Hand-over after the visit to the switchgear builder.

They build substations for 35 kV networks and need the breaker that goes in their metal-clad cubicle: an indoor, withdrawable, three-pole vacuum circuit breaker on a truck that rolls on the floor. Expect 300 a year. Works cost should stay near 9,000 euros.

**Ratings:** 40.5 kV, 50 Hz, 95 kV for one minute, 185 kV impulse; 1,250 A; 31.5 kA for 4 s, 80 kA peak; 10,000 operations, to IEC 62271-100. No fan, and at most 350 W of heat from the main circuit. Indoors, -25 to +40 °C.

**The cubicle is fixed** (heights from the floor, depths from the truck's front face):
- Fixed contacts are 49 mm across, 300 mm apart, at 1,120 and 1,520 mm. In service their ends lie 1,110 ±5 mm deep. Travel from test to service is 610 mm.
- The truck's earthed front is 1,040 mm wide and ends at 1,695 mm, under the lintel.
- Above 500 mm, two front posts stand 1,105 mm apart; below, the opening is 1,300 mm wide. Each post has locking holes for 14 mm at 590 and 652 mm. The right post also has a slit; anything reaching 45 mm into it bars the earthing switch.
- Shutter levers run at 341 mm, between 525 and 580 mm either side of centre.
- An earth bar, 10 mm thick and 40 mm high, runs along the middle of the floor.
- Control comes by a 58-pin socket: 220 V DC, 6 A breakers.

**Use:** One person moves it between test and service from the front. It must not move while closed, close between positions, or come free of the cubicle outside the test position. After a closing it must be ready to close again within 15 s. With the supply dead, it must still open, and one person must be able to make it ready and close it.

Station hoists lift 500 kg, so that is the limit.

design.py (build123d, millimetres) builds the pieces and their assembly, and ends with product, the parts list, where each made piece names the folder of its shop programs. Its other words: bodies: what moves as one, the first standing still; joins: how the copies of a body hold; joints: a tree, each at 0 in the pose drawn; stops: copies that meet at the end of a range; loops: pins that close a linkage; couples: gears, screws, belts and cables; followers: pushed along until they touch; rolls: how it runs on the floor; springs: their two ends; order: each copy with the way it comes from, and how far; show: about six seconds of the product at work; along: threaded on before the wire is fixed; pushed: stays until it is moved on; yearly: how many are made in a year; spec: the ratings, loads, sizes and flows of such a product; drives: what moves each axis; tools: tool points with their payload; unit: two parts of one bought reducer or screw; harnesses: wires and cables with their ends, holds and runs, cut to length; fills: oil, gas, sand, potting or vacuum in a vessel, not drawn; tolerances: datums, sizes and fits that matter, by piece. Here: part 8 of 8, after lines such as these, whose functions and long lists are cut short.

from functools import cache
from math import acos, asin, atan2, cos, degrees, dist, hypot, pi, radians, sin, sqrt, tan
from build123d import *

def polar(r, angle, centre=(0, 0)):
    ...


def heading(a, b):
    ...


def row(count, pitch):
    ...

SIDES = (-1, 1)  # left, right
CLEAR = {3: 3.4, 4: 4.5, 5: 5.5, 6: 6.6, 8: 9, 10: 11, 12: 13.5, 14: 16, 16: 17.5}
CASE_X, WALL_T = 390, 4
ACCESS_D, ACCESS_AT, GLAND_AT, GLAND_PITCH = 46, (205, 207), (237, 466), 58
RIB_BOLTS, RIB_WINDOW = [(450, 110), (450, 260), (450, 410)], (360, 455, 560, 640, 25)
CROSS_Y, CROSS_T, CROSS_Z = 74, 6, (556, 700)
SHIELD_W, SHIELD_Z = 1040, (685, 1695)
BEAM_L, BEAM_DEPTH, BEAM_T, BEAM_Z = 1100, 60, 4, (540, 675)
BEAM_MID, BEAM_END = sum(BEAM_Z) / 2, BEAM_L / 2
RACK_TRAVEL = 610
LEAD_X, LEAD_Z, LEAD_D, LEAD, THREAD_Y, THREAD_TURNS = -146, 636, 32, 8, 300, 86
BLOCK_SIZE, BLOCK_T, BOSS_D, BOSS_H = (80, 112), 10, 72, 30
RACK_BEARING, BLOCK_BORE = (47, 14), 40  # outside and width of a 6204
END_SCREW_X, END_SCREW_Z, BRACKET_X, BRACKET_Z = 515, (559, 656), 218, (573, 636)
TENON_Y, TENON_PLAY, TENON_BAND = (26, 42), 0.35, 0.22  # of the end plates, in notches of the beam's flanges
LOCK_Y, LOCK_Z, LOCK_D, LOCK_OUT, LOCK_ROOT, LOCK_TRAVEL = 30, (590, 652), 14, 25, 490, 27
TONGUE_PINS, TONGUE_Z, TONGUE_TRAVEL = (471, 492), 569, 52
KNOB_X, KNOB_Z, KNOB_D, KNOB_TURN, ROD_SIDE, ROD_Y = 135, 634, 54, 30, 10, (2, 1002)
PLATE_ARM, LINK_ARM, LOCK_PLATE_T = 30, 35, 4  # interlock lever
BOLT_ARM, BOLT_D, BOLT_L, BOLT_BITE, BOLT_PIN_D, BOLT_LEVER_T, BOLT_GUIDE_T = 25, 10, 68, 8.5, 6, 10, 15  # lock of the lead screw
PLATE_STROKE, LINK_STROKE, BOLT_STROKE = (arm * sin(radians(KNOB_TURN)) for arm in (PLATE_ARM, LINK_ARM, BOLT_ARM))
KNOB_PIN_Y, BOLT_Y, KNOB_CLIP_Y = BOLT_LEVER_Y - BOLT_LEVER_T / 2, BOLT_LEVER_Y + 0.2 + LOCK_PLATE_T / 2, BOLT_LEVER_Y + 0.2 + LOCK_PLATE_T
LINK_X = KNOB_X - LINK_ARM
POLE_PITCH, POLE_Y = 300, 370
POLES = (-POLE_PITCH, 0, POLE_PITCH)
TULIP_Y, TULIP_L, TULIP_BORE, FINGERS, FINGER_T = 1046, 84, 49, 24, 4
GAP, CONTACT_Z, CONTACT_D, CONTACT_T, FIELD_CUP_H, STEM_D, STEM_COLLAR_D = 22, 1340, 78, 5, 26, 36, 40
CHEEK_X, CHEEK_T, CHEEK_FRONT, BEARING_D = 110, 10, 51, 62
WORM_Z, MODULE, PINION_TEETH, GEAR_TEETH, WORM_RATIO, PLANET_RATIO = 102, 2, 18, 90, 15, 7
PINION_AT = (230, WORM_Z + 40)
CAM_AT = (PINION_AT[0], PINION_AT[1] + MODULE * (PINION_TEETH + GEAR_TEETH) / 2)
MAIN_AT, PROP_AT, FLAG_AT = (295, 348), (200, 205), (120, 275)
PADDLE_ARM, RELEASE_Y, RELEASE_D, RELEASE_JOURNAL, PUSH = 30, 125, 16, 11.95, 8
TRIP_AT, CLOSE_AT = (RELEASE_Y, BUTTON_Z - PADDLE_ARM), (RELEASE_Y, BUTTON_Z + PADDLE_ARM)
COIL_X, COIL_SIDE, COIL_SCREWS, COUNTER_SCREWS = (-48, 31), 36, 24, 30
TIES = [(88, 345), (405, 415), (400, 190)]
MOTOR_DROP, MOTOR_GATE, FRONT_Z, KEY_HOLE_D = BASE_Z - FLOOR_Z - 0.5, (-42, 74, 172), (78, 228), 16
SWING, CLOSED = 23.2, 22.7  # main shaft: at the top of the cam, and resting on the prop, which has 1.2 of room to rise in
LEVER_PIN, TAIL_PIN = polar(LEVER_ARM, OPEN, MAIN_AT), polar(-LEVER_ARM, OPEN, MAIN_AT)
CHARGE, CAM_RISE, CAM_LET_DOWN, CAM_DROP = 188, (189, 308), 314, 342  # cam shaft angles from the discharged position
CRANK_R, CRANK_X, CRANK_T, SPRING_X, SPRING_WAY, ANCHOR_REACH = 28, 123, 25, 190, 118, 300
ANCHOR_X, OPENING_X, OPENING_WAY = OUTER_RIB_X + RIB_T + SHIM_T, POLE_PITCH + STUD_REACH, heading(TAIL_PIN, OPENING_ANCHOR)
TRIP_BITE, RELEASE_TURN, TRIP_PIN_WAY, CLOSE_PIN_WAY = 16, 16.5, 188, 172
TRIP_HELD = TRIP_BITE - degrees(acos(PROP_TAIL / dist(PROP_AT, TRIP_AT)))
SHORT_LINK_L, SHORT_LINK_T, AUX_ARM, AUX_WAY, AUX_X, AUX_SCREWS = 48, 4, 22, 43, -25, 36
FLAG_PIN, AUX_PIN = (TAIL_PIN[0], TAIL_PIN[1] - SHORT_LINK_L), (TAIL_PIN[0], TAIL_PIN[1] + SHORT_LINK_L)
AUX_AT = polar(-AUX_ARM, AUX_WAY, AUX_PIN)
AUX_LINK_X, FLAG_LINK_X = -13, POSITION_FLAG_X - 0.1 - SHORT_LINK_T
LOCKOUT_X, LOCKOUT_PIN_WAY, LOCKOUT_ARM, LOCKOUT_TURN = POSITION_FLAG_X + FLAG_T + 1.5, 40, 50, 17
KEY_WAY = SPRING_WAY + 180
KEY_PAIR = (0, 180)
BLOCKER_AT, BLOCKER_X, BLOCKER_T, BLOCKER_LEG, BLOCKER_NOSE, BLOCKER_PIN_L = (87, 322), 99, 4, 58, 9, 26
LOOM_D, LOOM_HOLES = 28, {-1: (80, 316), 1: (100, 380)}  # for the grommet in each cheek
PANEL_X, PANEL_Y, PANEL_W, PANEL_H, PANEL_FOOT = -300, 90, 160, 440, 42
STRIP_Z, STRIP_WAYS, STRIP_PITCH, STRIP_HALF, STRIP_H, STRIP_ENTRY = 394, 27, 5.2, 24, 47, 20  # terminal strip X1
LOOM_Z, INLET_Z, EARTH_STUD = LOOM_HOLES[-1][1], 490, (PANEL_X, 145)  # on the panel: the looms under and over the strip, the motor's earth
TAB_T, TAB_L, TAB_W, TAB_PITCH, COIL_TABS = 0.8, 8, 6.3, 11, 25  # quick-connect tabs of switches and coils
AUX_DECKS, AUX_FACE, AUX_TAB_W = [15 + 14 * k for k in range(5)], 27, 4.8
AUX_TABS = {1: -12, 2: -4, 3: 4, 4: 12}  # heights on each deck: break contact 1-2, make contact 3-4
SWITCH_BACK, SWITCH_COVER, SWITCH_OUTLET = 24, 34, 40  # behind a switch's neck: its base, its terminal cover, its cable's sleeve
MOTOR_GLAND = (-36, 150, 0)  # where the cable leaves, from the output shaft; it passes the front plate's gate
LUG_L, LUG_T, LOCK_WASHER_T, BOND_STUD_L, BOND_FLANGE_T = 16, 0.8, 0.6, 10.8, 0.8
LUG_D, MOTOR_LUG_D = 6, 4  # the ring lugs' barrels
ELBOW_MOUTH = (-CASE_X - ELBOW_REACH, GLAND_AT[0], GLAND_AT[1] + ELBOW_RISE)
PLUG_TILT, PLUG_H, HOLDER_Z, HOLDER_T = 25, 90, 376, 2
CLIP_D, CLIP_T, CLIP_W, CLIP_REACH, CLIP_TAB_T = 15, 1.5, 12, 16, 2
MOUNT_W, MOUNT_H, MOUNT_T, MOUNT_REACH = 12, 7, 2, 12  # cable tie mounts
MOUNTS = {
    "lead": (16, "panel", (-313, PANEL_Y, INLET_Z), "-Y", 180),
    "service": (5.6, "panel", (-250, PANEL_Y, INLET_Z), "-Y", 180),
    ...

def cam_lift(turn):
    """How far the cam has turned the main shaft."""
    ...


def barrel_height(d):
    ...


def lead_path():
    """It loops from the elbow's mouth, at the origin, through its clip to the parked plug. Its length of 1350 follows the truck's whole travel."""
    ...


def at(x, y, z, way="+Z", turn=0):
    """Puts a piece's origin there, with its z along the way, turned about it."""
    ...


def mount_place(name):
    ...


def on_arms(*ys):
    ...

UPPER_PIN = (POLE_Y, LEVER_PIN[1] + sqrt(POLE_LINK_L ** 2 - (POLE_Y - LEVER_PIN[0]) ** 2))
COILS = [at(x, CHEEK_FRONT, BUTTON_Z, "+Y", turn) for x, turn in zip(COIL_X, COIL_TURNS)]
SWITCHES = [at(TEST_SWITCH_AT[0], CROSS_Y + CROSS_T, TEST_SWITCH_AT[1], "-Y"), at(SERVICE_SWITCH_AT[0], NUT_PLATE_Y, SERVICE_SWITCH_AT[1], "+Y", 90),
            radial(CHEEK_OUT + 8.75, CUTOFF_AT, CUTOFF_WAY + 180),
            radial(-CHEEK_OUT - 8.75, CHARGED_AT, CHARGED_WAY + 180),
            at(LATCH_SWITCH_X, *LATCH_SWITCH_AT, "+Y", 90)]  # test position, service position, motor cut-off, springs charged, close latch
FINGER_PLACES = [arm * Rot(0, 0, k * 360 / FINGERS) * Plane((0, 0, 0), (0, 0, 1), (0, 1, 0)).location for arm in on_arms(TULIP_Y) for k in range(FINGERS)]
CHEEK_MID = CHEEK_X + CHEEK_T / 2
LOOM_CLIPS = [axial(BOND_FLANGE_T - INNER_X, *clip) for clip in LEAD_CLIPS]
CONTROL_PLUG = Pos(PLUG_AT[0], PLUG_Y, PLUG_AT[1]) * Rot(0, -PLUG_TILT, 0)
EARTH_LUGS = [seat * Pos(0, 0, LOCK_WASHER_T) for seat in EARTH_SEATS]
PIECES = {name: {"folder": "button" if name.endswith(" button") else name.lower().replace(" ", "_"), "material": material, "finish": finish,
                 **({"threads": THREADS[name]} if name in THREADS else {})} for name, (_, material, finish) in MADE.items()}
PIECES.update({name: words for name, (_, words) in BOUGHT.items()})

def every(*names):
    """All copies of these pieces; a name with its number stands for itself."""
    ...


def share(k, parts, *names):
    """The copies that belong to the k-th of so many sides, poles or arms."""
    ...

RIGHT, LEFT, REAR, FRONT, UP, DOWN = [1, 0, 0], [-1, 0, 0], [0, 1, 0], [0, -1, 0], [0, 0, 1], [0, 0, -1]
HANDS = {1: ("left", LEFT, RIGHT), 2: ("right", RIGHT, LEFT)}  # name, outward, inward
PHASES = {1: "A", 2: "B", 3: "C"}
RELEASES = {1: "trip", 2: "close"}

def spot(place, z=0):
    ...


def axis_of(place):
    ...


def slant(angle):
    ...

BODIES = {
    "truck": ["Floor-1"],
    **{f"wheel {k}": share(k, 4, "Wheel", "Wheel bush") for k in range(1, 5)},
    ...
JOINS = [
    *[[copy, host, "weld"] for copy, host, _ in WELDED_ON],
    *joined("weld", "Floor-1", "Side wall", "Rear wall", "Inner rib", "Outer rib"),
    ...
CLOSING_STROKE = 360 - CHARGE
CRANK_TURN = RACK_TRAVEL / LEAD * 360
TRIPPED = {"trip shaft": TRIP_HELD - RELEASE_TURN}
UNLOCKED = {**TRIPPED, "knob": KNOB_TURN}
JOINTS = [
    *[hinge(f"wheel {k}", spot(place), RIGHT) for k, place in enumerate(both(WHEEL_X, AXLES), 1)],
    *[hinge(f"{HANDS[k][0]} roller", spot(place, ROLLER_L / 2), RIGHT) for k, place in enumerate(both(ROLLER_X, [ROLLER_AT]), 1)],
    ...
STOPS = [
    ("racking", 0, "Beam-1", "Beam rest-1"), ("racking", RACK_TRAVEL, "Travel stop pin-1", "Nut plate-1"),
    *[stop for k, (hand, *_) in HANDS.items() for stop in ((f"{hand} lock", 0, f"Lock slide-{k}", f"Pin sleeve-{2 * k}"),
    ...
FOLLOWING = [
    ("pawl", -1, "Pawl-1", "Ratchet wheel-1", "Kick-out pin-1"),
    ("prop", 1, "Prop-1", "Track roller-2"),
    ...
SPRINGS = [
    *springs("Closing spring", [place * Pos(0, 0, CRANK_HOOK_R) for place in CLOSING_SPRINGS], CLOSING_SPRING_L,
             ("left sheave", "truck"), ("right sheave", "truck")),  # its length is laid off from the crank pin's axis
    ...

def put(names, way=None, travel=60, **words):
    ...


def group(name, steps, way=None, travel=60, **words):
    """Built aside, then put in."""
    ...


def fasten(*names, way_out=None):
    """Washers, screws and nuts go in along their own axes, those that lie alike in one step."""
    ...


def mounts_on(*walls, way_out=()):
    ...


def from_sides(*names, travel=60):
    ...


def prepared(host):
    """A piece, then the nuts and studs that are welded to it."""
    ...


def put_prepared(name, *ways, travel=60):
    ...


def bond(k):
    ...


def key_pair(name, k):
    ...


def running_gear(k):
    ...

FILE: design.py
def mechanism():
    gear = [put("Charging gear"), put("Ratchet wheel", RIGHT), put("Gear bush", RIGHT), put("Ratchet dowel", RIGHT), *fasten("Ratchet screw")]
    carrier = [put("Pawl carrier"), put(["Hold roller", "Pawl post-1"], RIGHT), *fasten("Hold roller nut"), put("Pawl", LEFT), put("Small hook pin-1", LEFT),
               put("Pawl pivot", LEFT), put("Pawl spring", LEFT)]
    cam_shaft = [put("Cam shaft"), put("Eccentric", RIGHT, 150), *fasten("Eccentric set screw"), put("Cam key", slant(KEY_WAY)), put("Closing cam", LEFT, 110),
                 put("Cam spacer", LEFT, 90), *group("gear", gear, RIGHT, 110),
                 *[put(key, slant(KEY_WAY + turn)) for key, turn in zip(every("Carrier key"), KEY_PAIR)], *group("carrier", carrier, RIGHT, 90)]
    cranks = [step for k, (hand, out, _) in HANDS.items() for step in group(
        f"{hand} crank", [put(f"Crank-{k}"), put(f"Crank pin-{k}", out), put(f"Crank lock pin-{k}", slant(SPRING_WAY), 80)], out)]
    sheaves = [step for k, (hand, out, _) in HANDS.items() for step in group(f"{hand} sheave", [put(f"Hook sheave-{k}"), put(f"Sheave bush-{k}", out)], out)]
    drive_lever = [put("Drive lever"), put("Track roller-1", RIGHT), put("Roller stud-1", RIGHT), put("Track roller-2", LEFT), put("Roller stud-2", LEFT)]
    main_shaft = [put("Main shaft"), *key_pair("Lever key", 2), put("Pole lever-2", RIGHT, 340), put("Tail pin", RIGHT), put("Short link-1", LEFT),
                  put("Short link-2", RIGHT), put(every("Tail clip")[:2], FRONT, 30), *key_pair("Drive key", 1), *key_pair("Lever key", 4),
                  *group("drive lever", drive_lever, LEFT, 300), put("Pole lever-4", RIGHT, 260), *from_sides("Shaft ring", travel=220),
                  *fasten("Lever set screw-2", "Lever set screw-4"), put("Lockout drive pin", RIGHT)]
    flags = [put("Flag rod"), *group("charge flag", [put("Charge flag"), put("Flag hub-1", LEFT)], LEFT, 140),
             *group("position flag", [put("Position flag"), put("Flag hub-2", LEFT), *fasten("Flag nut", "Lockout screw", "Lockout nut")], RIGHT, 140),
             put(["Flag clip-1", "Flag clip-2"], FRONT, 30), *group("close lockout", [put("Close lockout"), put("Flag hub-3", RIGHT)], RIGHT, 140),
             put("Flag clip-3", FRONT, 30)]
    trip_shaft = [put("Trip shaft"), put("Trip pin", slant(TRIP_PIN_WAY - TRIP_HELD)), put("Small hook pin-2", LEFT, 25), put("Paddle-1", FRONT),
                  *fasten(*share(1, 2, "Paddle screw"))]
    close_shaft = [put("Close shaft"), put("Close latch", RIGHT), put("Hook pin", RIGHT), put("Close latch pin", slant(CLOSE_PIN_WAY)), put("Paddle-2", FRONT),
                   put("Lockout pin-1", slant(LOCKOUT_PIN_WAY)), put("Lockout pin-2", UP), *fasten(*share(2, 2, "Paddle screw"))]
    shafts = [*main_shaft, *group("cam shaft", cam_shaft, FRONT, 200), *group("close shaft", close_shaft, FRONT), *group("flags", flags, FRONT, 200),
              put("Short link screw-2", LEFT, 15)]
    front = [put("Front plate"), put("Eye post-2", REAR), put("Button guide", FRONT), *fasten("Button guide nut"), put("Button rod", FRONT, 90), put("Button clip", UP, 30),
             put("Button spring", FRONT), put(["Trip button", "Close button"], FRONT), put(["Release coil", "Coil plunger"], REAR), put(["Counter", "Counter lever"], FRONT),
             *fasten("Coil screw", "Counter screw")]

    def cheek_steps(k, bearing, *pins):
        hand, out, inward = HANDS[k]
        return [put(f"Cheek {hand}"), put([f"{bearing} outer", f"{bearing} inner"], inward),
                put(share(k, 2, "Main bearing outer", "Main bearing inner"), inward), put(share(k, 2, "Flange bush"), inward), put(pins, out), put(f"Grommet-{k}", out),
                *mounts_on(f"{hand} cheek")]

    return [
        *cheek_steps(1, "Cam bearing", "Prop post", "Prop stop pin"), put(["Prop bumper", "Counter post"], RIGHT),
        *group("trip shaft", trip_shaft, RIGHT), put("Prop spacer", RIGHT),
        put("Prop", slant(heading(TRIP_AT, PROP_AT))), put("Prop stud", RIGHT), *fasten("Prop nut"), put("Prop pin", RIGHT), put("Prop spring", RIGHT),
        put(["Auxiliary switch", "Auxiliary switch shaft"], RIGHT), *fasten("Auxiliary switch screw"), put("Aux crank", RIGHT), *fasten("Aux crank screw"),
        put(["Cut-off switch-2", "Cut-off plunger-2"], RIGHT), *fasten(*share(2, 2, "Cut-off switch screw")),
        *group("shafts", shafts, RIGHT, 320), put("Short link screw-1", RIGHT, 20), put("Tie rod", RIGHT), put("Eye post-1", UP, 30),
        *group("right cheek", [*cheek_steps(2, "Backstop", "Cheek post", "Kick-out pin"), put("Opening stop", LEFT), *fasten("Stop bolt"),
                               put("Lockout pivot", LEFT), put("Knob lockout", LEFT), put("Tail clip-3", FRONT, 30)], RIGHT, 260),
        *fasten("Tie screw"), *group("buffer", [put("Buffer block"), put(["Buffer", "Buffer rod"], UP, 80)], REAR, 200), *fasten("Buffer block screw"),
        put(["Release spring-1", "Release spring-2"], path=[[-15, 0, 0], [0, 0, -200]]), put("Latch spring-1", FRONT, 40),
        *group("front", front, path=[[0, -10, 0], [0, 0, -250]]), *fasten("Front plate screw"),
        put("Counter link", path=[[0, 44, 0], [6, 0, 0], [0, 0, -200]]), put("Counter link screw", RIGHT, 20), put("Release spring-3", DOWN, 100),
        put("Cam shaft key", slant(KEY_WAY), 20), *cranks, *from_sides("Crank washer"), *fasten("Crank bolt"), *sheaves, put("Sheave clip", FRONT, 30),
        put(["Cut-off switch-1", "Cut-off plunger-1"], RIGHT), put(["Charged switch", "Charged plunger"], LEFT),
        *fasten(*share(1, 2, "Cut-off switch screw"), "Charged switch screw"),
        put("Anchor bar", RIGHT, 320), *from_sides("Anchor circlip", travel=80), *fasten("Adjuster lock nut"), put("Spring adjuster", slant(SPRING_WAY + 180)),
        *fasten("Adjuster nut"), *from_sides("Closing spring"),
        *[put(share(k, 2, "Flange unit", "Flange unit ring"), out, 120) for k, (_, out, _) in HANDS.items()],
        *key_pair("Lever key", 1), *key_pair("Lever key", 3), put("Pole lever-1", LEFT), put("Pole lever-3", RIGHT), *fasten("Lever set screw-1", "Lever set screw-3"),
        *from_sides("Spring stud"),
        put(every("Pole link")[::2], UP, 250), put(every("Pole link")[1::2], UP, 250), put(every("Link pin")[::2], LEFT, 35), put(every("Link clip")[::2], FRONT, 20),
    ]


def charging_drive():
    """It goes into the finished truck, the same way as a spare does."""
    motor = [put(["Gear motor", "Motor rotor", "Worm shaft", "Motor output"]), put("Pinion key", UP), put("Pinion", RIGHT), put("Pinion washer", RIGHT),
             *fasten("Pinion screw")]
    return [*group("motor", motor, path=[[0, 0, -MOTOR_DROP], [0, -460, 0]]), put("Motor base", path=[[0, 0, -MOTOR_DROP], [255, 0, 0], [-5, -60, 0], [0, -240, 0]]),
            *fasten("Motor screw", "Base screw"), put("Steady bridge", FRONT), *fasten(*every("Steady screw")[2:]),
            *group("charging shaft", [put("Charging shaft"), put("Freewheel", REAR), put("Steady circlip-2", FRONT)], FRONT, 160), put("Shaft steady", FRONT),
            *fasten(*every("Steady screw")[:2]), put("Steady circlip-1", FRONT)]


def pole(k):
    phase, mine = PHASES[k], lambda *names: share(k, 3, *names)
    lower, upper = (lambda name, n=n: f"{name}-{n}" for n in (k, k + 3))
    fixed = [put(mine("Upper end cap")), put(mine("Getter"), DOWN), put(mine("Fixed stem"), UP, 120),
             *[put(upper(name), DOWN, 90) for name in ("Stem shield", "Field cup", "Contact post", "Contact disc")]]
    interrupter = [put(mine("Moving stem")), put(mine("Stem insert"), DOWN),
                   *[put(lower(name), UP) for name in ("Field cup", "Contact post", "Contact disc")], put(lower("Stem shield"), DOWN, 200),
                   put(mine("Bellows"), DOWN, 200), put(mine("Lower end cap"), DOWN, 130), put(lower("Ceramic"), UP, 130), put(mine("Centre ring"), UP),
                   put(mine("Arc shield"), UP, 80), put(upper("Ceramic"), UP, 80), *group(f"fixed contact {phase}", fixed, UP, 130)]
    pull_rod = [put([lower("Rod insert"), upper("Rod insert")]), put(mine("Pull rod"), RIGHT)]
    cup = [put(mine("Spring cup")), put(mine("Contact spring"), UP, 140), put(mine("Rod shoe"), UP), put(mine("Cup lid"), UP), *fasten(*mine("Wipe lock nut")),
           put(mine("Wipe adjuster"), DOWN)]
    core = [*interrupter, put(mine("Guide stud"), DOWN, 120), put(mine("Interrupter jacket"), in_place="poured"),
            put(mine("Stem guide"), DOWN, 150), put(mine("Guide key"), RIGHT),
            put(mine("Terminal plate"), DOWN, 100), put(mine("Terminal block"), DOWN),
            *fasten(*mine("Terminal plate screw")), put(mine("Stem clamp"), DOWN), put(mine("Braid"), FRONT),
            *fasten(*mine("Clamp screw", "Upper braid screw", "Lower braid screw")), put(mine("Stem stud"), DOWN), *group(f"pull rod {phase}", pull_rod, DOWN),
            *group(f"cup {phase}", cup, DOWN), put(mine("Upper terminal"), UP), *fasten(*mine("Fixed stem bolt"))]
    housing = [put(mine("Housing insert")), put(mine("Pole housing"), RIGHT, 200), *[put(half, DOWN, 400) for half in mine("Bore liner")]]
    return [*group(f"housing {phase}", housing, UP), *fasten(*mine("Pole bolt"), way_out=[[0, 0, -55], [0, 300, 0]]),
            *group(f"core {phase}", core, UP, 1000), *fasten(*mine("Upper terminal screw", "Terminal block screw"))]

def arms():
    fingers = [put(every("Tulip finger")[n::FINGERS], [round(v, 5) for v in FINGER_PLACES[n].y_axis.direction], 30) for n in range(FINGERS)]
    return [put("Arm tie rod", REAR), put("Arm tube", REAR, 650), put("Arm sleeve", REAR, 620), put("Arm shroud", REAR, 580), put("Arm nose", REAR, 90),
            put(share(1, 2, "Finger disc"), REAR), put("Disc spacer", REAR), put(share(2, 2, "Finger disc"), REAR),
            *fasten("Arm nut"), *fingers, put("Garter spring", in_place="opened")]


def beam():
    locks = [step for k, (hand, out, inward) in HANDS.items() for step in (
        *group(f"{hand} lock", [put(f"Lock slide-{k}"), put(share(k, 2, "Lock pin"), out), put(f"Lock feeler {hand}", REAR),
                                put(f"Lock spring-{k}", inward, 80)], out, 700),
        *group(f"{hand} end", [*prepared(f"End plate {hand}-1"), put(share(k, 2, "Pin sleeve"), inward)], out, 80))]
    bolt = [put("Bolt slide"), put("Screw bolt", LEFT), put("Bolt lever", FRONT), put("Bolt pin", FRONT)]
    return [*prepared("Beam-1"), put(["Bolt guide", "Feeler guide"], REAR), put("Instruction plate", FRONT), *put_prepared("Slide bracket", REAR, REAR),
            put("Bearing block", FRONT), *fasten("Bearing block screw", "Block rear screw"), *group("screw bolt", bolt, path=[[30, 0, 0], [0, 60, 0]]),
            put("Knob hub", FRONT), put("Knob", FRONT), put("Hub circlip-1", REAR), put("Interlock rod", REAR), put("Knob pin", LEFT, 40),
            put("Drum spring", REAR, 1000), put("Lock drum", REAR, 1000), put("Drum stop pin", RIGHT, 40),
            *group("tongue", [put("Tongue"), put("Tongue feeler", REAR)], RIGHT, 400), put(["Tongue knob", "Tongue screw"], FRONT),
            *fasten("Tongue knob screw", "Tongue nut"), *locks, *fasten("Beam screw"), put("Beam handle", FRONT), *fasten("Handle screw")]


def cheek_shims():
    """The top one slides down from above its cheek, the others come in by the cheek's lower window."""
    steps = []
    for k, (_, out, _) in HANDS.items():
        low, middle, top = share(k, 2, "Cheek shim")
        aside = [50 * v for v in out]
        steps += [put(top, path=[[0, 0, 50], aside, [0, 0, -368], [0, -500, 0]]),
                  put(middle, path=[[0, 0, -115], [0, -105, 0], aside, [0, 0, -53], [0, -400, 0]]),
                  put(low, path=[[0, 0, 35], [0, -105, 0], aside, [0, 0, -53], [0, -400, 0]])]
    return steps


def spring_anchor(k):
    steps = [put(f"Spring anchor-{k}"), put(f"Spring tensioner-{k}", slant(OPENING_WAY + 180), 70), *fasten(f"Tensioner nut-{k}", f"Tensioner lock nut-{k}")]
    return group(f"{HANDS[k][0]} anchor", steps, path=BY_THE_FRONT)


RING_LUGS, CLIP_NUTS = every("Earth lug", "Motor earth lug"), every("Bond nut")[-len(LOOM_CLIPS):]
BY_THE_FRONT = [[0, 0, -150], [0, -350, 0]]  # down behind the cross plate, and out of the case
ORDER = [
    *prepared("Floor-1"), put("Rear wall", UP), *put_prepared("Inner rib", FRONT, FRONT, travel=480), *put_prepared("Outer rib", FRONT, FRONT, travel=480),
    put("Nut plate", UP, 130), *put_prepared("Side wall", LEFT, RIGHT), *put_prepared("Cover lug", LEFT, LEFT, RIGHT, RIGHT),
    put("Cross plate", FRONT), put("Deck", UP, 360),
    *running_gear(1), *running_gear(2), *fasten("Carrier screw", "Carrier nut", "Rail bolt", "Rail nut", "Strut screw", "Accessory screw", "Accessory nut"),
    put("Earth jaw", REAR, 100), *fasten("Earth jaw screw"), *from_sides("Lifting eye"), *fasten("Eye nut"),
    *from_sides("Beam rest"), *fasten("Rest bolt"), *fasten("Rest nut", way_out=BY_THE_FRONT),
    put("Racking nut", path=[[0, -60, 0], *BY_THE_FRONT]), *fasten("Nut screw", way_out=[[0, -20, 0], *BY_THE_FRONT]),
    put(["Limit switch-1", "Switch plunger-1"], path=[[0, 25, 0], *BY_THE_FRONT]), put(["Limit switch-2", "Switch plunger-2"], path=[[0, -30, 0], *BY_THE_FRONT]),
    put("Switch nut", FRONT, 30), *mounts_on("cross plate", "rib", way_out=BY_THE_FRONT), *mounts_on("floor"),
    put("Cup bush", UP), *fasten("Bush screw"), *spring_anchor(1), *spring_anchor(2), put("Anchor shim", path=BY_THE_FRONT),
    *fasten("Anchor screw", way_out=BY_THE_FRONT),
    *group("mechanism", mechanism(), FRONT, 500), *fasten("Foot screw", "Flange unit bolt"), *cheek_shims(),
    *[step for n in (2, 1, 0) for k, (_, out, _) in HANDS.items()  # they pass outside the wires on the cheeks
      for step in fasten(share(k, 2, "Cheek bolt")[n], way_out=[[20 * v for v in out], [0, 0, 92 - RIB_BOLTS[n][1]], [0, -500, 0]])],
    *charging_drive(), put("Brace knee", FRONT, 150), *fasten("Knee screw"), *pole(2), *pole(1), *pole(3),
    put(every("Link pin")[1::2], path=[[-35, 0, 0], [0, 0, 40], [0, 200, 0]]), put(every("Link clip")[1::2], FRONT, 20), put("Opening spring", FRONT, 40),
    put("Pole brace", FRONT, 150), *fasten("Brace foot screw", "Brace screw"), put("Cap seal", UP, 130), put("Pole cap", UP, 130), *fasten("Pole cap screw"),
    put("Cap plug", UP), *arms(),
    put("Guide bar", FRONT, 1050), put("Travel stop pin", LEFT),
    put("Cross plate post-1", FRONT), *group("lock plate", [put("Lock plate"), put("Lock plate post-1", FRONT)], path=[[PLATE_STROKE, 0, 0], [0, -150, 0]]),
    put("Trip link", path=[[0, -12, 0], [0, 0, 80], [0, -100, 0]]), put(every("Guide screw")[:4], FRONT), put("Latch spring-2", FRONT),
    put("Guide screw-5", path=[[-20, 0, 0], [0, -100, 0]]),
    *group("interlock lever", [put("Interlock lever"), put("Lever hub", REAR), put("Interlock pin", REAR)], FRONT), put("Hub circlip-2", REAR, 20),
    *group("beam", beam(), FRONT, 1050), *fasten("Guide bar bolt"),
    put("Lead screw", FRONT, 1100, lead=-LEAD, at=[LEAD_X, 0, LEAD_Z], aside=dict.fromkeys(BODIES["screw bolt"], [BOLT_STROKE, 0, 0])),  # the knob is turned to draw the bolt
    put(["Racking bearing outer", "Racking bearing inner"], FRONT), put("Bearing cap", FRONT), *fasten("Bearing cap screw"), put("Crank collar", FRONT),
    put("Collar pin", LEFT),
    *put_prepared("Shield stay", LEFT, RIGHT), *put_prepared("Shield post", LEFT, RIGHT), *fasten("Stay bolt", "Stay nut", "Post screw"),
    put(["Conduit elbow", "Plug holder", "Conduit clip"], LEFT), *fasten("Elbow screw", "Holder screw", "Conduit clip screw", "Conduit clip nut"),
    put("Control plug", [-sin(radians(PLUG_TILT)), 0, cos(radians(PLUG_TILT))]), put("Control lead", in_place="threaded"),
    put("Loom clip-1", path=[[12, 0, 0], [0, -350, 0]]), put(every("Loom clip")[1:], path=[[12, 0, 0], [0, 0, -24], [0, -350, 0]]),
    put(CLIP_NUTS, path=[[20, 0, 0], [0, 0, -30], [0, -350, 0]]), *bond(5),  # while a hand still reaches the wall, before the panel goes in
    *group("wiring", [put("Wiring panel"), put(["Standoff", "DIN rail nut", "Panel nut"], REAR), put(["Control board", "DIN rail"], FRONT),
                      *fasten("Board screw", "DIN rail screw"), *mounts_on("panel")], path=[[15, 0, 0], [0, -150, 0]]),
    put("Bond nut-6", RIGHT, 15), *fasten("Panel screw"), put("Terminal strip", FRONT),
    put("Earth lock washer-6", FRONT), put("Motor earth lug", FRONT), *fasten("Earth screw"),
    *bond(3), *bond(4),
    *group("shield", [*prepared("Shield-1"), put("Grip nut", REAR), *bond(1), put("Window gasket", FRONT), put("Window pane", FRONT),
                      put(["Grip cup", "Grip bail"], FRONT), *fasten("Grip screw"), put("Rating plate", FRONT), put("Rivet", FRONT)], FRONT), *fasten("Shield screw"),
    *group("cover", [*prepared("Cover-1"), *bond(2), put("Control plate", FRONT)], FRONT), *fasten("Cover screw"),
]


# ---- Wiring but for the conduit and its plug
# Supplies, from the cubicle through the control plug X0 and the conduit to the terminal strip X1, each behind a breaker of 6 A at most:
#   motor supply 220 V AC or DC, 1.1 A; close and trip commands from the 220 V station battery, 1 A each; a protective earth wire with its own stud.
# Charging motor M: X1, board J3 (fuse F1), cut-off switch S1, latch switch S2, J3, X2 capacitor C2 and chokes L1 and L2 against brush noise, J4, motor.
#   The latch switch is open while button or coil holds the close latch up, so a held button closes the breaker once only: the springs stay discharged.
# Close coil YC: X1, board J2 (diode D3, break contact of the anti-pump relay K1), X1, test switch S8 or service switch S9, X1, springs-charged switch S3,
#   break contact 11-12 of the auxiliary switch QF, coil, X1.
#   Once the breaker has closed, QF 33-34 pulls K1 in, and K1 holds itself for as long as the command lasts.
# Trip coil YT: X1, board J1 (D1 from the control switch, D2 from the protection relay), make contacts QF 13-14 and 24-23 in series, coil, X1.
# Signals to the cubicle, free of potential, 1 A each: four break and two make contacts of QF, and the second contact of S3.
# Earth: the jaws under the floor grip the cubicle's bar; shield and cover each have a lead of their own to the case.
# Every clamp and tab takes one wire, which bears its net's name on a sleeve at both ends. Receptacles are fully insulated and latch on their tabs.

# X1 from left to right: the net, the pin of X0 that comes to the upper clamp, and where the wire from the lower clamp goes
TERMINALS = [
    ("OPEN", 31, "J1.4"), ("PROTECTION", 32, "J1.3"), ("TRIP-", 30, "J1.1"), ("TRIP-", None, "YT.2"),
    ("CLOSE", 4, "J2.3"), ("CLOSE-", 14, "J2.1"), ("CLOSE-", None, "YC.2"),
    *[(f"QF{tab + k}", pin + 10 * k, f"QF.{tab + k}") for tab, pin in ((21, 5), (31, 6), (41, 7), (51, 8), (43, 9), (53, 10)) for k in (0, 1)],
    ("CHARGED_A", 24, "S3.3"), ("CHARGED_B", 34, "S3.4"), ("L", 25, "J3.4"), ("N", 35, "J3.1"),
    ("CLOSE_COIL", None, "J2.2"), ("RACKED", None, "S3.1"), ("RACKED", None, None), ("CLOSE_COIL", None, None),  # S9 and S8 come to the upper clamps
]
COMBS = {"X1a": range(1, 8), "X1b": range(8, 16), "X1c": range(16, 26)}  # the terminals that one branch of a loom serves
# The mechanism loom's wires that don't touch X1
LINKS = [
    ("FUSED", "J3.3", "S1.1"), ("RUN", "S1.2", "S2.1"), ("SWITCHED", "S2.2", "J3.2"),
    ("READY", "S3.2", "QF.11"), ("CLOSING", "QF.12", "YC.1"), ("CLOSE+", "J2.4", "QF.33"), ("HOLD", "QF.34", "J2.5"),
    ("TRIP+", "J1.2", "QF.13"), ("TRIPPING", "QF.23", "YT.1"),
]
COLOURS = {"red": ("OPEN", "PROTECTION", "TRIP+", "TRIP_LINK", "TRIPPING"), "grey": ("CLOSE", "CLOSE+", "HOLD", "CLOSE_COIL", "RACKED", "READY", "CLOSING"),
           "black": ("TRIP-", "CLOSE-"), "brown": ("L", "FUSED", "RUN", "SWITCHED"), "blue": ("N",)}  # signals are orange
UPPER, LOWER = 1, -1
PANEL_IN = "Terminal strip-1"  # from this step on, the tails of what was laid before are tied to the panel and connected


def amps_of(net):
    return 1.1 if net in COLOURS["brown"] + COLOURS["blue"] else 1


def wire(net, a, b):
    colour = next((colour for colour, nets in COLOURS.items() if net in nets), "orange")
    return [net, a, b, f"1 mm2 flex {colour}", amps_of(net)]


def middle_of(points):
    return [round(sum(v) / len(v), 3) for v in zip(*points)]


def clamps(side, numbers, **words):
    """Ferrules in the upper or lower clamps of these terminals."""
    pins = {str(k): [PANEL_X + row(STRIP_WAYS, STRIP_PITCH)[k - 1], PANEL_Y - STRIP_ENTRY, STRIP_Z + side * STRIP_HALF] for k in numbers}
    return {"on": "Terminal strip-1", "by": "ferrule", "at": middle_of(pins.values()), "out": [0, 0, side], "row": RIGHT, "pins": pins, **words}


def tabs(copy, place):
    """Receptacles on a row of tabs that stand along z of this place."""
    return {"on": copy, "by": f"spade {TAB_W}", "at": spot(place, 1), "out": axis_of(place), "row": axis_of(place * Rot(0, 90, 0)), "pitch": TAB_PITCH}


def switch_back(k, depth=SWITCH_BACK):
    return SWITCHES[k] * at(0, 0, -depth, "-Z")


def aux_tabs(*numbers):
    """The tens of a tab's number are its deck."""
    pins = {str(n): [AUX_DECKS[n // 10 - 1] - CHEEK_X, AUX_AT[0] - AUX_FACE - 1, AUX_AT[1] + AUX_TABS[n % 10]] for n in numbers}
    return {"on": "Auxiliary switch-1", "by": f"spade {AUX_TAB_W}", "at": middle_of(pins.values()), "out": FRONT, "row": RIGHT, "pins": pins}


def ring_lug(k, on, d=LUG_D, **words):
    barrel = EARTH_LUGS[k - 1] * at(-LUG_L, 0, barrel_height(d), "-X")
    return {"on": on, "drawn": RING_LUGS[k - 1], "by": "ring M5", "at": spot(barrel), "out": axis_of(barrel), **words}


def tied(*names, **words):
    """Cable ties on these mounts."""
    return {name: {"tie": f"Tie mount-{list(MOUNTS).index(name) + 1}", "at": spot(mount_place(name), MOUNT_H + MOUNTS[name][0] / 2),
                   "along": axis_of(mount_place(name) * Rot(-90, 0, 0)), **words} for name in names}


def rod_tie(x, d, angle):
    """A cable tie round the front tie rod; the bundle, d across, lies on that side of it."""
    return {"tie": "Tie rod-1", "at": [x, *polar(8 + d / 2, angle, TIES[0])], "along": RIGHT}


def control_lead():
    """Made up with plug and conduit: a control cable with numbered cores, and the earth wire beside it. The jacket ends in the elbow, where nothing flexes,
    and the cores go on in a sleeve. The hood's clamp and three P-clips take the pull."""
    used = {comb: [k for k in numbers if TERMINALS[k - 1][1]] for comb, numbers in COMBS.items()}
    cores = list(enumerate([(*TERMINALS[k - 1][:2], f"{comb}.{k}") for comb, numbers in used.items() for k in numbers], 1))
    path, (x, y, mouth), z = lead_path(), ELBOW_MOUTH, GLAND_AT[1]
    conduit = [[round(v, 1) for v in path @ (k / 36) + Vector(ELBOW_MOUTH)] for k in range(35, 0, -1)]
    return {
        "name": "Control lead", "after": "Control lead-1",
        "ends": {"X0": {"on": "Plug holder-1", "drawn": "Control plug-1", "by": "heavy-duty 58", "at": spot(CONTROL_PLUG, PLUG_H - 14), "out": axis_of(CONTROL_PLUG),
                        "amps": 10, "mm2": 2.5},
                 "jacket": {"by": "strip", "at": [x, y, mouth - 10], "along": DOWN},
                 "PE": ring_lug(5, "Bond stud-5", after="Bond nut-5"), **{comb: clamps(UPPER, numbers, after=PANEL_IN) for comb, numbers in used.items()}},
        "holds": {**{f"clip {k}": {"by": f"Loom clip-{k}", "at": spot(clip, CLIP_D / 2 + CLIP_T), "along": axis_of(clip * Rot(-90, 0, 0)), "after": nut}
                     for k, (clip, nut) in enumerate(zip(LOOM_CLIPS, CLIP_NUTS), 1)}, **tied("lead", after=PANEL_IN)},
        "runs": [{"via": ["X0", 1350, *conduit, "jacket"], "in": "Control lead-1", "dressed": True},
                 {"via": ["jacket", 118, [x + 8, y, z + 10], [-CASE_X - 14, y, z], [-380, y, z + 10], "clip 1", 84, "clip 2", 44, "clip 3", 118, [-368, 94, 532], [-338, 79, 528],
                          "lead"], "cover": "sleeve"},
                 ["clip 2", 115, [-366, 140, 522], [-368, 112, 502], [-379, 116, 483], "PE"],  # the earth wire has the most slack, so it is the last to tear
                 ["lead", 82, "X1a"], ["lead", 68, "X1b"], ["lead", 82, "X1c"]],
        "cables": [{"kind": f"{len(cores)}x1 flexible control cable", "d": 14.4, "from": "X0", "to": "jacket",
                    "cores": [[net, str(pin), str(n), "black", amps_of(net)] for n, (net, pin, _) in cores]}],
        "wires": [["PE", "X0.40", "PE.1", "2.5 mm2 flex green-yellow"], *[[net, f"jacket.{n}", clamp, "1 mm2 flex black", amps_of(net)] for n, (net, _, clamp) in cores]],
    }


def mechanism_loom():
    """Laid on the bench, before the mechanism goes in. It keeps clear of the closing springs and flywheels, and parts from the truck at X1 and the board."""
    wires = [wire(TERMINALS[k - 1][0], f"{comb}.{k}", TERMINALS[k - 1][2]) for comb, numbers in COMBS.items() for k in numbers] + [wire(*link) for link in LINKS]
    used = sorted(int(pin[3:]) for _, *pins, _, _ in wires for pin in pins if pin.startswith("QF."))
    return {
        "name": "Mechanism loom", "after": "Charged switch screw-2",
        "ends": {**{comb: clamps(LOWER, numbers, after=PANEL_IN) for comb, numbers in COMBS.items()},
                 **{ref: {"board": "Control board-1", "ref": ref, "after": PANEL_IN} for ref in ("J1", "J2", "J3")},
                 "S1": tabs("Cut-off switch-1", switch_back(2)), "S2": tabs("Cut-off switch-2", switch_back(4)), "S3": tabs("Charged switch-1", switch_back(3)),
                 **{name: tabs(f"Release coil-{k}", coil * at(COIL_SIDE / 2, 0, COIL_TABS, "+X", 90)) for k, (name, coil) in enumerate(zip(("YT", "YC"), COILS), 1)},
                 "QF": aux_tabs(*used)},
        "holds": {**{f"fork {k}": {"at": [x, y, LOOM_Z], "along": RIGHT} for k, (x, y) in enumerate(((-343, 79.5), (-307, 78), (-264, 76.5), (-160, 78)), 1)},
                  **tied("trunk 1", "trunk 2", "trunk 3", after=PANEL_IN), **tied(*[name for name in MOUNTS if MOUNTS[name][1].endswith("cheek")]),
                  "rod 1": rod_tie(-78, 15.5, -100), "rod 2": rod_tie(-34, 7, -140), "rod 3": rod_tie(2, 6, 165), "rod 4": rod_tie(60, 6, 100)},
        "runs": [*[[f"fork {k}", long, end] for k, comb in enumerate(COMBS, 1) for long, end in ((52, comb), (47, f"J{k}"))],
                 ["fork 1", 16, "trunk 1", 20.2, "fork 2", 20.1, "trunk 2", 23.1, "fork 3", 32.2, "trunk 3"],
                 {"via": ["trunk 3", 73, "fork 4", 87, [-CHEEK_MID, *LOOM_HOLES[-1]], "rod 1"], "cover": "spiral"},
                 {"via": ["rod 1", 132, [-56, 100, 326], [-60, 122, 365], "QF"], "cover": "ties"},
                 {"via": ["rod 1", 135, [-92, 62, 326], [-100, 34, 290], "S2"], "cover": "braid"},
                 {"via": ["rod 1", 104, [-52, 76, 305], "YT"], "cover": "braid"},
                 {"via": ["rod 2", 147, [-20, 76, 318], [-19, 76, 230], "YC"], "cover": "braid"},
                 {"via": ["rod 1", 47, "rod 2", 39, "rod 3", 61, "rod 4", 140, [CHEEK_MID, *LOOM_HOLES[1]], [134, 104, 362], "cut-off 1", 100.5, "cut-off 2", 96, "cut-off 3", 98,
                          [129, 135, 80], "S1"], "cover": "braid"},
                 {"via": ["fork 4", 106, [-136, 83, 280], "charged 1", 134, [-131, 90, 145], "charged 2", 90, "charged 3", 136, "charged 4", 132, [-131, 407, 99], "charged 5", 63,
                          "charged 6", 72, [-130, 420, 262], "S3"], "cover": "braid"}],
        "wires": wires,
    }


def trip_link():
    """Two make contacts in series break the trip coil's direct current."""
    return {"name": "Trip contact link", "after": "Charged switch screw-2", "ends": {"QF1": aux_tabs(14), "QF2": aux_tabs(24)},
            "runs": [["QF1", 80, [-98, 152, 420], [-88, 148, 434], [-78, 152, 420], "QF2"]], "wires": [wire("TRIP_LINK", "QF1.14", "QF2.24")]}


def position_cable(k, name, mark, feed, back, *way):
    """A position switch's own cable, tied behind the cross plate while the case is still empty."""
    outlet = switch_back(k - 1, SWITCH_OUTLET)
    return {"name": f"{name.title()} switch cable", "after": "Anchor screw-3",
            "ends": {mark: {"on": f"Limit switch-{k}", "by": "lead", "at": spot(outlet), "out": axis_of(outlet), "pitch": 2.4},
                     "X1": clamps(UPPER, sorted((feed, back)), after=PANEL_IN)},
            "holds": {**tied(f"{name} run", f"{name} drop"), **tied(name, after=PANEL_IN)}, "runs": [[mark, *way, "X1"]],
            "cables": [{"kind": "2x0.75 cable", "d": MOUNTS[name][0], "from": mark, "to": "X1",
                        "cores": [["CLOSE_COIL", "1", str(feed), "black", 1], ["RACKED", "2", str(back), "white", 1]]}]}


def motor_cable():
    """The motor's own cable, through the left cheek's lower window. With its four ties cut it comes out with the motor."""
    cores = (("MOTOR_L", "J4.1", "brown", 1.1), ("MOTOR_N", "J4.2", "blue", 1.1), ("PE", "PE.1", "green-yellow", 0))
    return {"name": "Motor cable", "after": "Base screw-4",
            "ends": {"M": {"on": "Gear motor-1", "by": "lead", "at": spot(Pos(0, *PINION_AT) * Pos(*MOTOR_GLAND)), "out": LEFT, "pitch": 1.5},
                     "jacket": {"by": "strip", "at": spot(mount_place("motor") * Pos(0, 2 * MOUNT_REACH, 0), MOUNT_H + MOUNTS["motor"][0] / 2), "along": UP, "after": PANEL_IN},
                     "J4": {"board": "Control board-1", "ref": "J4", "after": PANEL_IN}, "PE": ring_lug(6, "Earth screw-1", MOTOR_LUG_D, after="Earth screw-1")},
            "holds": {**tied("floor 1", "floor 2", "floor 3"), **tied("motor", after=PANEL_IN)},
            "runs": [["M", 190, [-80, 380, 138], [-CHEEK_MID, 376, 126], [-168, 356, 88], "floor 1", 100.5, "floor 2", 100.5, "floor 3", 122,
                      [-186, 90, 71], [-226, 76, 76], "motor", 24, "jacket"],
                     ["jacket", 32, "J4"], ["jacket", 54, [-262, 72, 153], "PE"]],
            "cables": [{"kind": "3x0.75 cable", "d": MOUNTS["motor"][0], "from": "M", "to": "jacket",
                        "cores": [[net, str(k), str(k), colour, amps] for k, (net, _, colour, amps) in enumerate(cores, 1)]}],
            "wires": [[net, f"jacket.{k}", pin, f"0.75 mm2 {colour}", amps] for k, (net, pin, colour, amps) in enumerate(cores, 1)]}


def bonding_lead(k, name):
    """It hangs in a loop, clear of wall, panel and beam, so that the panel can stand 200 off while its nut is turned."""
    ends = {"wall": ring_lug(k + 2, f"Bond stud-{k + 2}"), "panel": ring_lug(k, f"Bond stud-{k}")}
    (x0, y0, top), (x1, y1, _), s = ends["wall"]["at"], ends["panel"]["at"], SIDES[k - 1]
    down = [[x0 - s * x, y0 - y, top - z] for x, y, z in ((0, 0, 18), (9, 3, 60), (15, 7, 113), (36, 15, 140))]
    up = [[x1 + s * x, y1 + y, top - z] for x, y, z in ((32, 34, 140), (8, 27, 110), (0, 18, 60), (0, 0, 18))]
    return {"name": f"{name} bond", "after": f"Bond nut-{k + 2}", "ends": ends,
            "runs": [{"via": ["wall", 340, *down, *up, "panel"], "dressed": True}], "wires": [["PE", "wall.1", "panel.1", "4 mm2 flex green-yellow"]]}


HARNESSES = [
    control_lead(), mechanism_loom(), trip_link(), motor_cable(),
    position_cable(1, "test", "S8", 27, 26, 144, [-78, 146, 678], [-110, 116, 683], "test run", 141, [-200, 90, 660], "test drop", 94, "test", 69),
    position_cable(2, "service", "S9", 24, 25, 84, "service run", 149, [-206, 160, 594], [-234, 112, 596], "service drop", 75, "service", 69),
    bonding_lead(1, "Shield"), bonding_lead(2, "Cover"),
]

# Bearing seats and the latches' pivots. Both cheeks are bored from the same datums, so that the shafts stand square.
TOLERANCES = {
    **{f"Cheek {hand}": {"general": "ISO 2768-mK", "datums": [[*polar(BEARING_D, -45, CAM_AT), 0], [*CAM_AT, CHEEK_T / 2], [*MAIN_AT, CHEEK_T / 2]],
                         "features": [{"at": [*centre, CHEEK_T / 2], "size": "JS6", "position": 0.05, "ra": 1.6} for centre in (CAM_AT, MAIN_AT)]
                         + [{"at": [*centre, CHEEK_T / 2], "size": "H7", "position": 0.1} for centre in pivots]}
       for hand, pivots in (("left", (TRIP_AT, CLOSE_AT, PROP_AT)), ("right", (TRIP_AT, CLOSE_AT)))},
    "Bearing block": {"general": "ISO 2768-mK", "datums": [[0, -BOSS_D / 2, 0], [0, 0, BOSS_H - RACK_BEARING[1] / 2]],
                      "features": [{"at": [0, 0, BOSS_H - RACK_BEARING[1] / 2], "size": "H7", "ra": 1.6}]},
    **{name: {"general": "ISO 2768-mK", "datums": [[seat, BEAM_T, END_SCREW_Z[0] - BEAM_MID + CLEAR[8]]],  # each tenon enters its notch, and bears early
              "features": [{"at": [x, y, s * (BEAM_Z[1] - BEAM_MID - BEAM_T / 2)], "place": TENON_BAND} for x in xs for s in SIDES]}
       for name, seat, xs, y in (("Beam", END_SCREW_X, [s * (BEAM_END - BEAM_T / 2) for s in SIDES], TENON_Y[1] + TENON_PLAY),
                                 ("End plate left", BEAM_END - END_SCREW_X, [BEAM_T / 2], TENON_Y[1]),
                                 ("End plate right", END_SCREW_X - BEAM_END, [-BEAM_T / 2], TENON_Y[1]))},
}

product = {
    "name": "Indoor withdrawable vacuum circuit breaker, 40.5 kV",
    "yearly": 300,
    "pieces": PIECES,
    "bodies": BODIES,
    "joins": JOINS,
    "joints": JOINTS,
    "stops": [{"joint": joint, "at": at, "between": pair} for joint, at, *pair in STOPS],
    "loops": [
        *[{"between": [f"link {phase}", f"cup {phase}"], "at": [x, *UPPER_PIN], "axis": RIGHT} for x, phase in zip(POLES, PHASES.values())],
        {"between": ["auxiliary link", "auxiliary switch"], "at": [AUX_LINK_X + SHORT_LINK_T / 2, *AUX_PIN], "axis": RIGHT},
        {"between": ["flag link", "position flag"], "at": [FLAG_LINK_X + SHORT_LINK_T / 2, *FLAG_PIN], "axis": RIGHT},
        {"between": ["lock plate", "interlock lever"], "type": "slot", "along": UP, "at": [KNOB_X, CROSS_Y - 2, KNOB_Z + PLATE_ARM], "axis": REAR},
        {"between": ["screw bolt", "knob"], "type": "slot", "along": UP, "at": [KNOB_X, BOLT_Y, KNOB_Z + BOLT_ARM], "axis": REAR},
        {"between": ["trip link", "interlock lever"], "type": "slot", "along": RIGHT, "at": [LINK_X, CROSS_Y - 2, KNOB_Z], "axis": REAR},
        {"between": ["knob lockout", "main shaft"], "type": "slot", "along": slant(heading(BLOCKER_AT, TAIL_PIN)), "at": [BLOCKER_X + BLOCKER_T / 2, *TAIL_PIN], "axis": RIGHT},
    ],
    "couples": [
        {"follows": "racking", "drive": "lead screw", "ratio": LEAD / 360, "left": True, "between": ["Racking nut-1", "Lead screw-1"]},
        {"follows": "interlock lever", "drive": "knob", "ratio": 1, "between": ["Lever hub-1", "Interlock rod-1"]},
        {"follows": "pinion", "drive": "charge", "ratio": -GEAR_TEETH / PINION_TEETH, "between": ["Pinion-1", "Charging gear-1"]},
        {"follows": "worm", "drive": "pinion", "ratio": WORM_RATIO, "between": ["Worm shaft-1", "Motor output-1"], "unit": True},
        {"follows": "motor", "drive": "worm", "ratio": PLANET_RATIO, "between": ["Motor rotor-1", "Worm shaft-1"], "unit": True},
    ],
    "followers": [
        # Both are sprung: the main shaft stays only because the prop rests on the half-shaft, and that only while the prop's tail holds it
        {"joint": "main shaft", "pushed": True, "between": ["Track roller-1", "Closing cam-1"]},
        {"joint": "trip shaft", "pushed": True, "between": ["Paddle-1", "Button rod-1", "Coil plunger-1"]},
        *[{"joint": joint, "toward": toward, "between": between} for joint, toward, *between in FOLLOWING],
    ],
    "springs": SPRINGS,
    "rolls": {"along": REAR, "wheels": [[f"wheel {k}", f"Wheel-{k}"] for k in range(1, 5)]},
    "drives": [
        {"joint": "charge", "by": ["Gear motor-1", "Motor rotor-1"], "rated": 170, "peak": 340, "speed": 34, "brake": True},
        *[{"joint": f"{name} coil", "by": share(k, 2, "Release coil", "Coil plunger"), "rated": 50, "peak": 80, "speed": 500} for k, name in RELEASES.items()],
    ],
    "tools": [{"on": f"Contact disc-{k}", "at": [x, POLE_Y, CONTACT_Z - GAP], "payload_kg": 0} for k, x in zip(PHASES, POLES)],
    "fills": [{"in": f"Ceramic-{k}", "of": "vacuum", "litres": 2.2} for k in PHASES],
    "harnesses": HARNESSES,
    "order": ORDER,
    "tolerances": TOLERANCES,

    "show": [
        {"move": {"left lock": LOCK_TRAVEL, "right lock": LOCK_TRAVEL, "tongue": TONGUE_TRAVEL}, "seconds": 0.3},
        {"move": {"left lock": 0, "right lock": 0, "tongue": 0}, "seconds": 0.3},
        {"move": UNLOCKED, "seconds": 0.3},
        {"move": {"lead screw": CRANK_TURN, "roll": RACK_TRAVEL}, "seconds": 1.7},
        {"move": {"knob": 0, "trip shaft": 0}, "seconds": 0.3},
        {"move": {"charge": CHARGE}, "seconds": 1.1},
        {"move": {"close button": PUSH, "close coil": PUSH}, "seconds": 0.2},
        *[{"move": {"closing stroke": turn - CHARGE, "main shaft": cam_lift(turn + 1)}, "seconds": 0.06, "steady": True}
          for turn in range(CAM_RISE[0], CAM_RISE[1] + 1, 7)],
        {"move": {"closing stroke": CAM_LET_DOWN - CHARGE, "trip shaft": TRIP_HELD, "close button": 0, "close coil": 0}, "seconds": 0.2},
        {"move": {"closing stroke": CLOSING_STROKE, "main shaft": CLOSED}, "seconds": 0.3},
        {"move": {"trip button": PUSH, "trip coil": PUSH, **TRIPPED}, "seconds": 0.3},
        {"move": {"main shaft": 0}, "seconds": 0.3},
        {"move": {"trip button": 0, "trip coil": 0, "trip shaft": 0}, "seconds": 0.2},
    ],
    "spec": {
        "volts": 40500, "amps": 1250, "hz": 50, "ka": 31.5, "bil_kv": 185, "watts_lost": 300, "cooling": "AN", "ip": "IP00",
        "grams": 380000,
        "loads": [*[{"on": f"Contact disc-{k + 3}", "newtons": 3300, "way": UP} for k in PHASES], {"joint": "charge", "newton_metres": 170}],
        "work": [{"drive": "lead screw", "by": "arm", "out": "racking", "travel": RACK_TRAVEL, "newtons": 1500}],
        "size": [None, None, SHIELD_Z[1]],
        "mates": [*[[share(k, 6, "Tulip finger")[0], "tulip 49", spot(arm, TULIP_L), REAR] for k, arm in enumerate(on_arms(TULIP_Y), 1)], ["DIN rail-1", "DIN rail"]],
        "swap": {"pull": FRONT, "grip": "Beam handle-1", "release": "left lock", "live": False, "tools": True},  # both locks are drawn together
    },
}
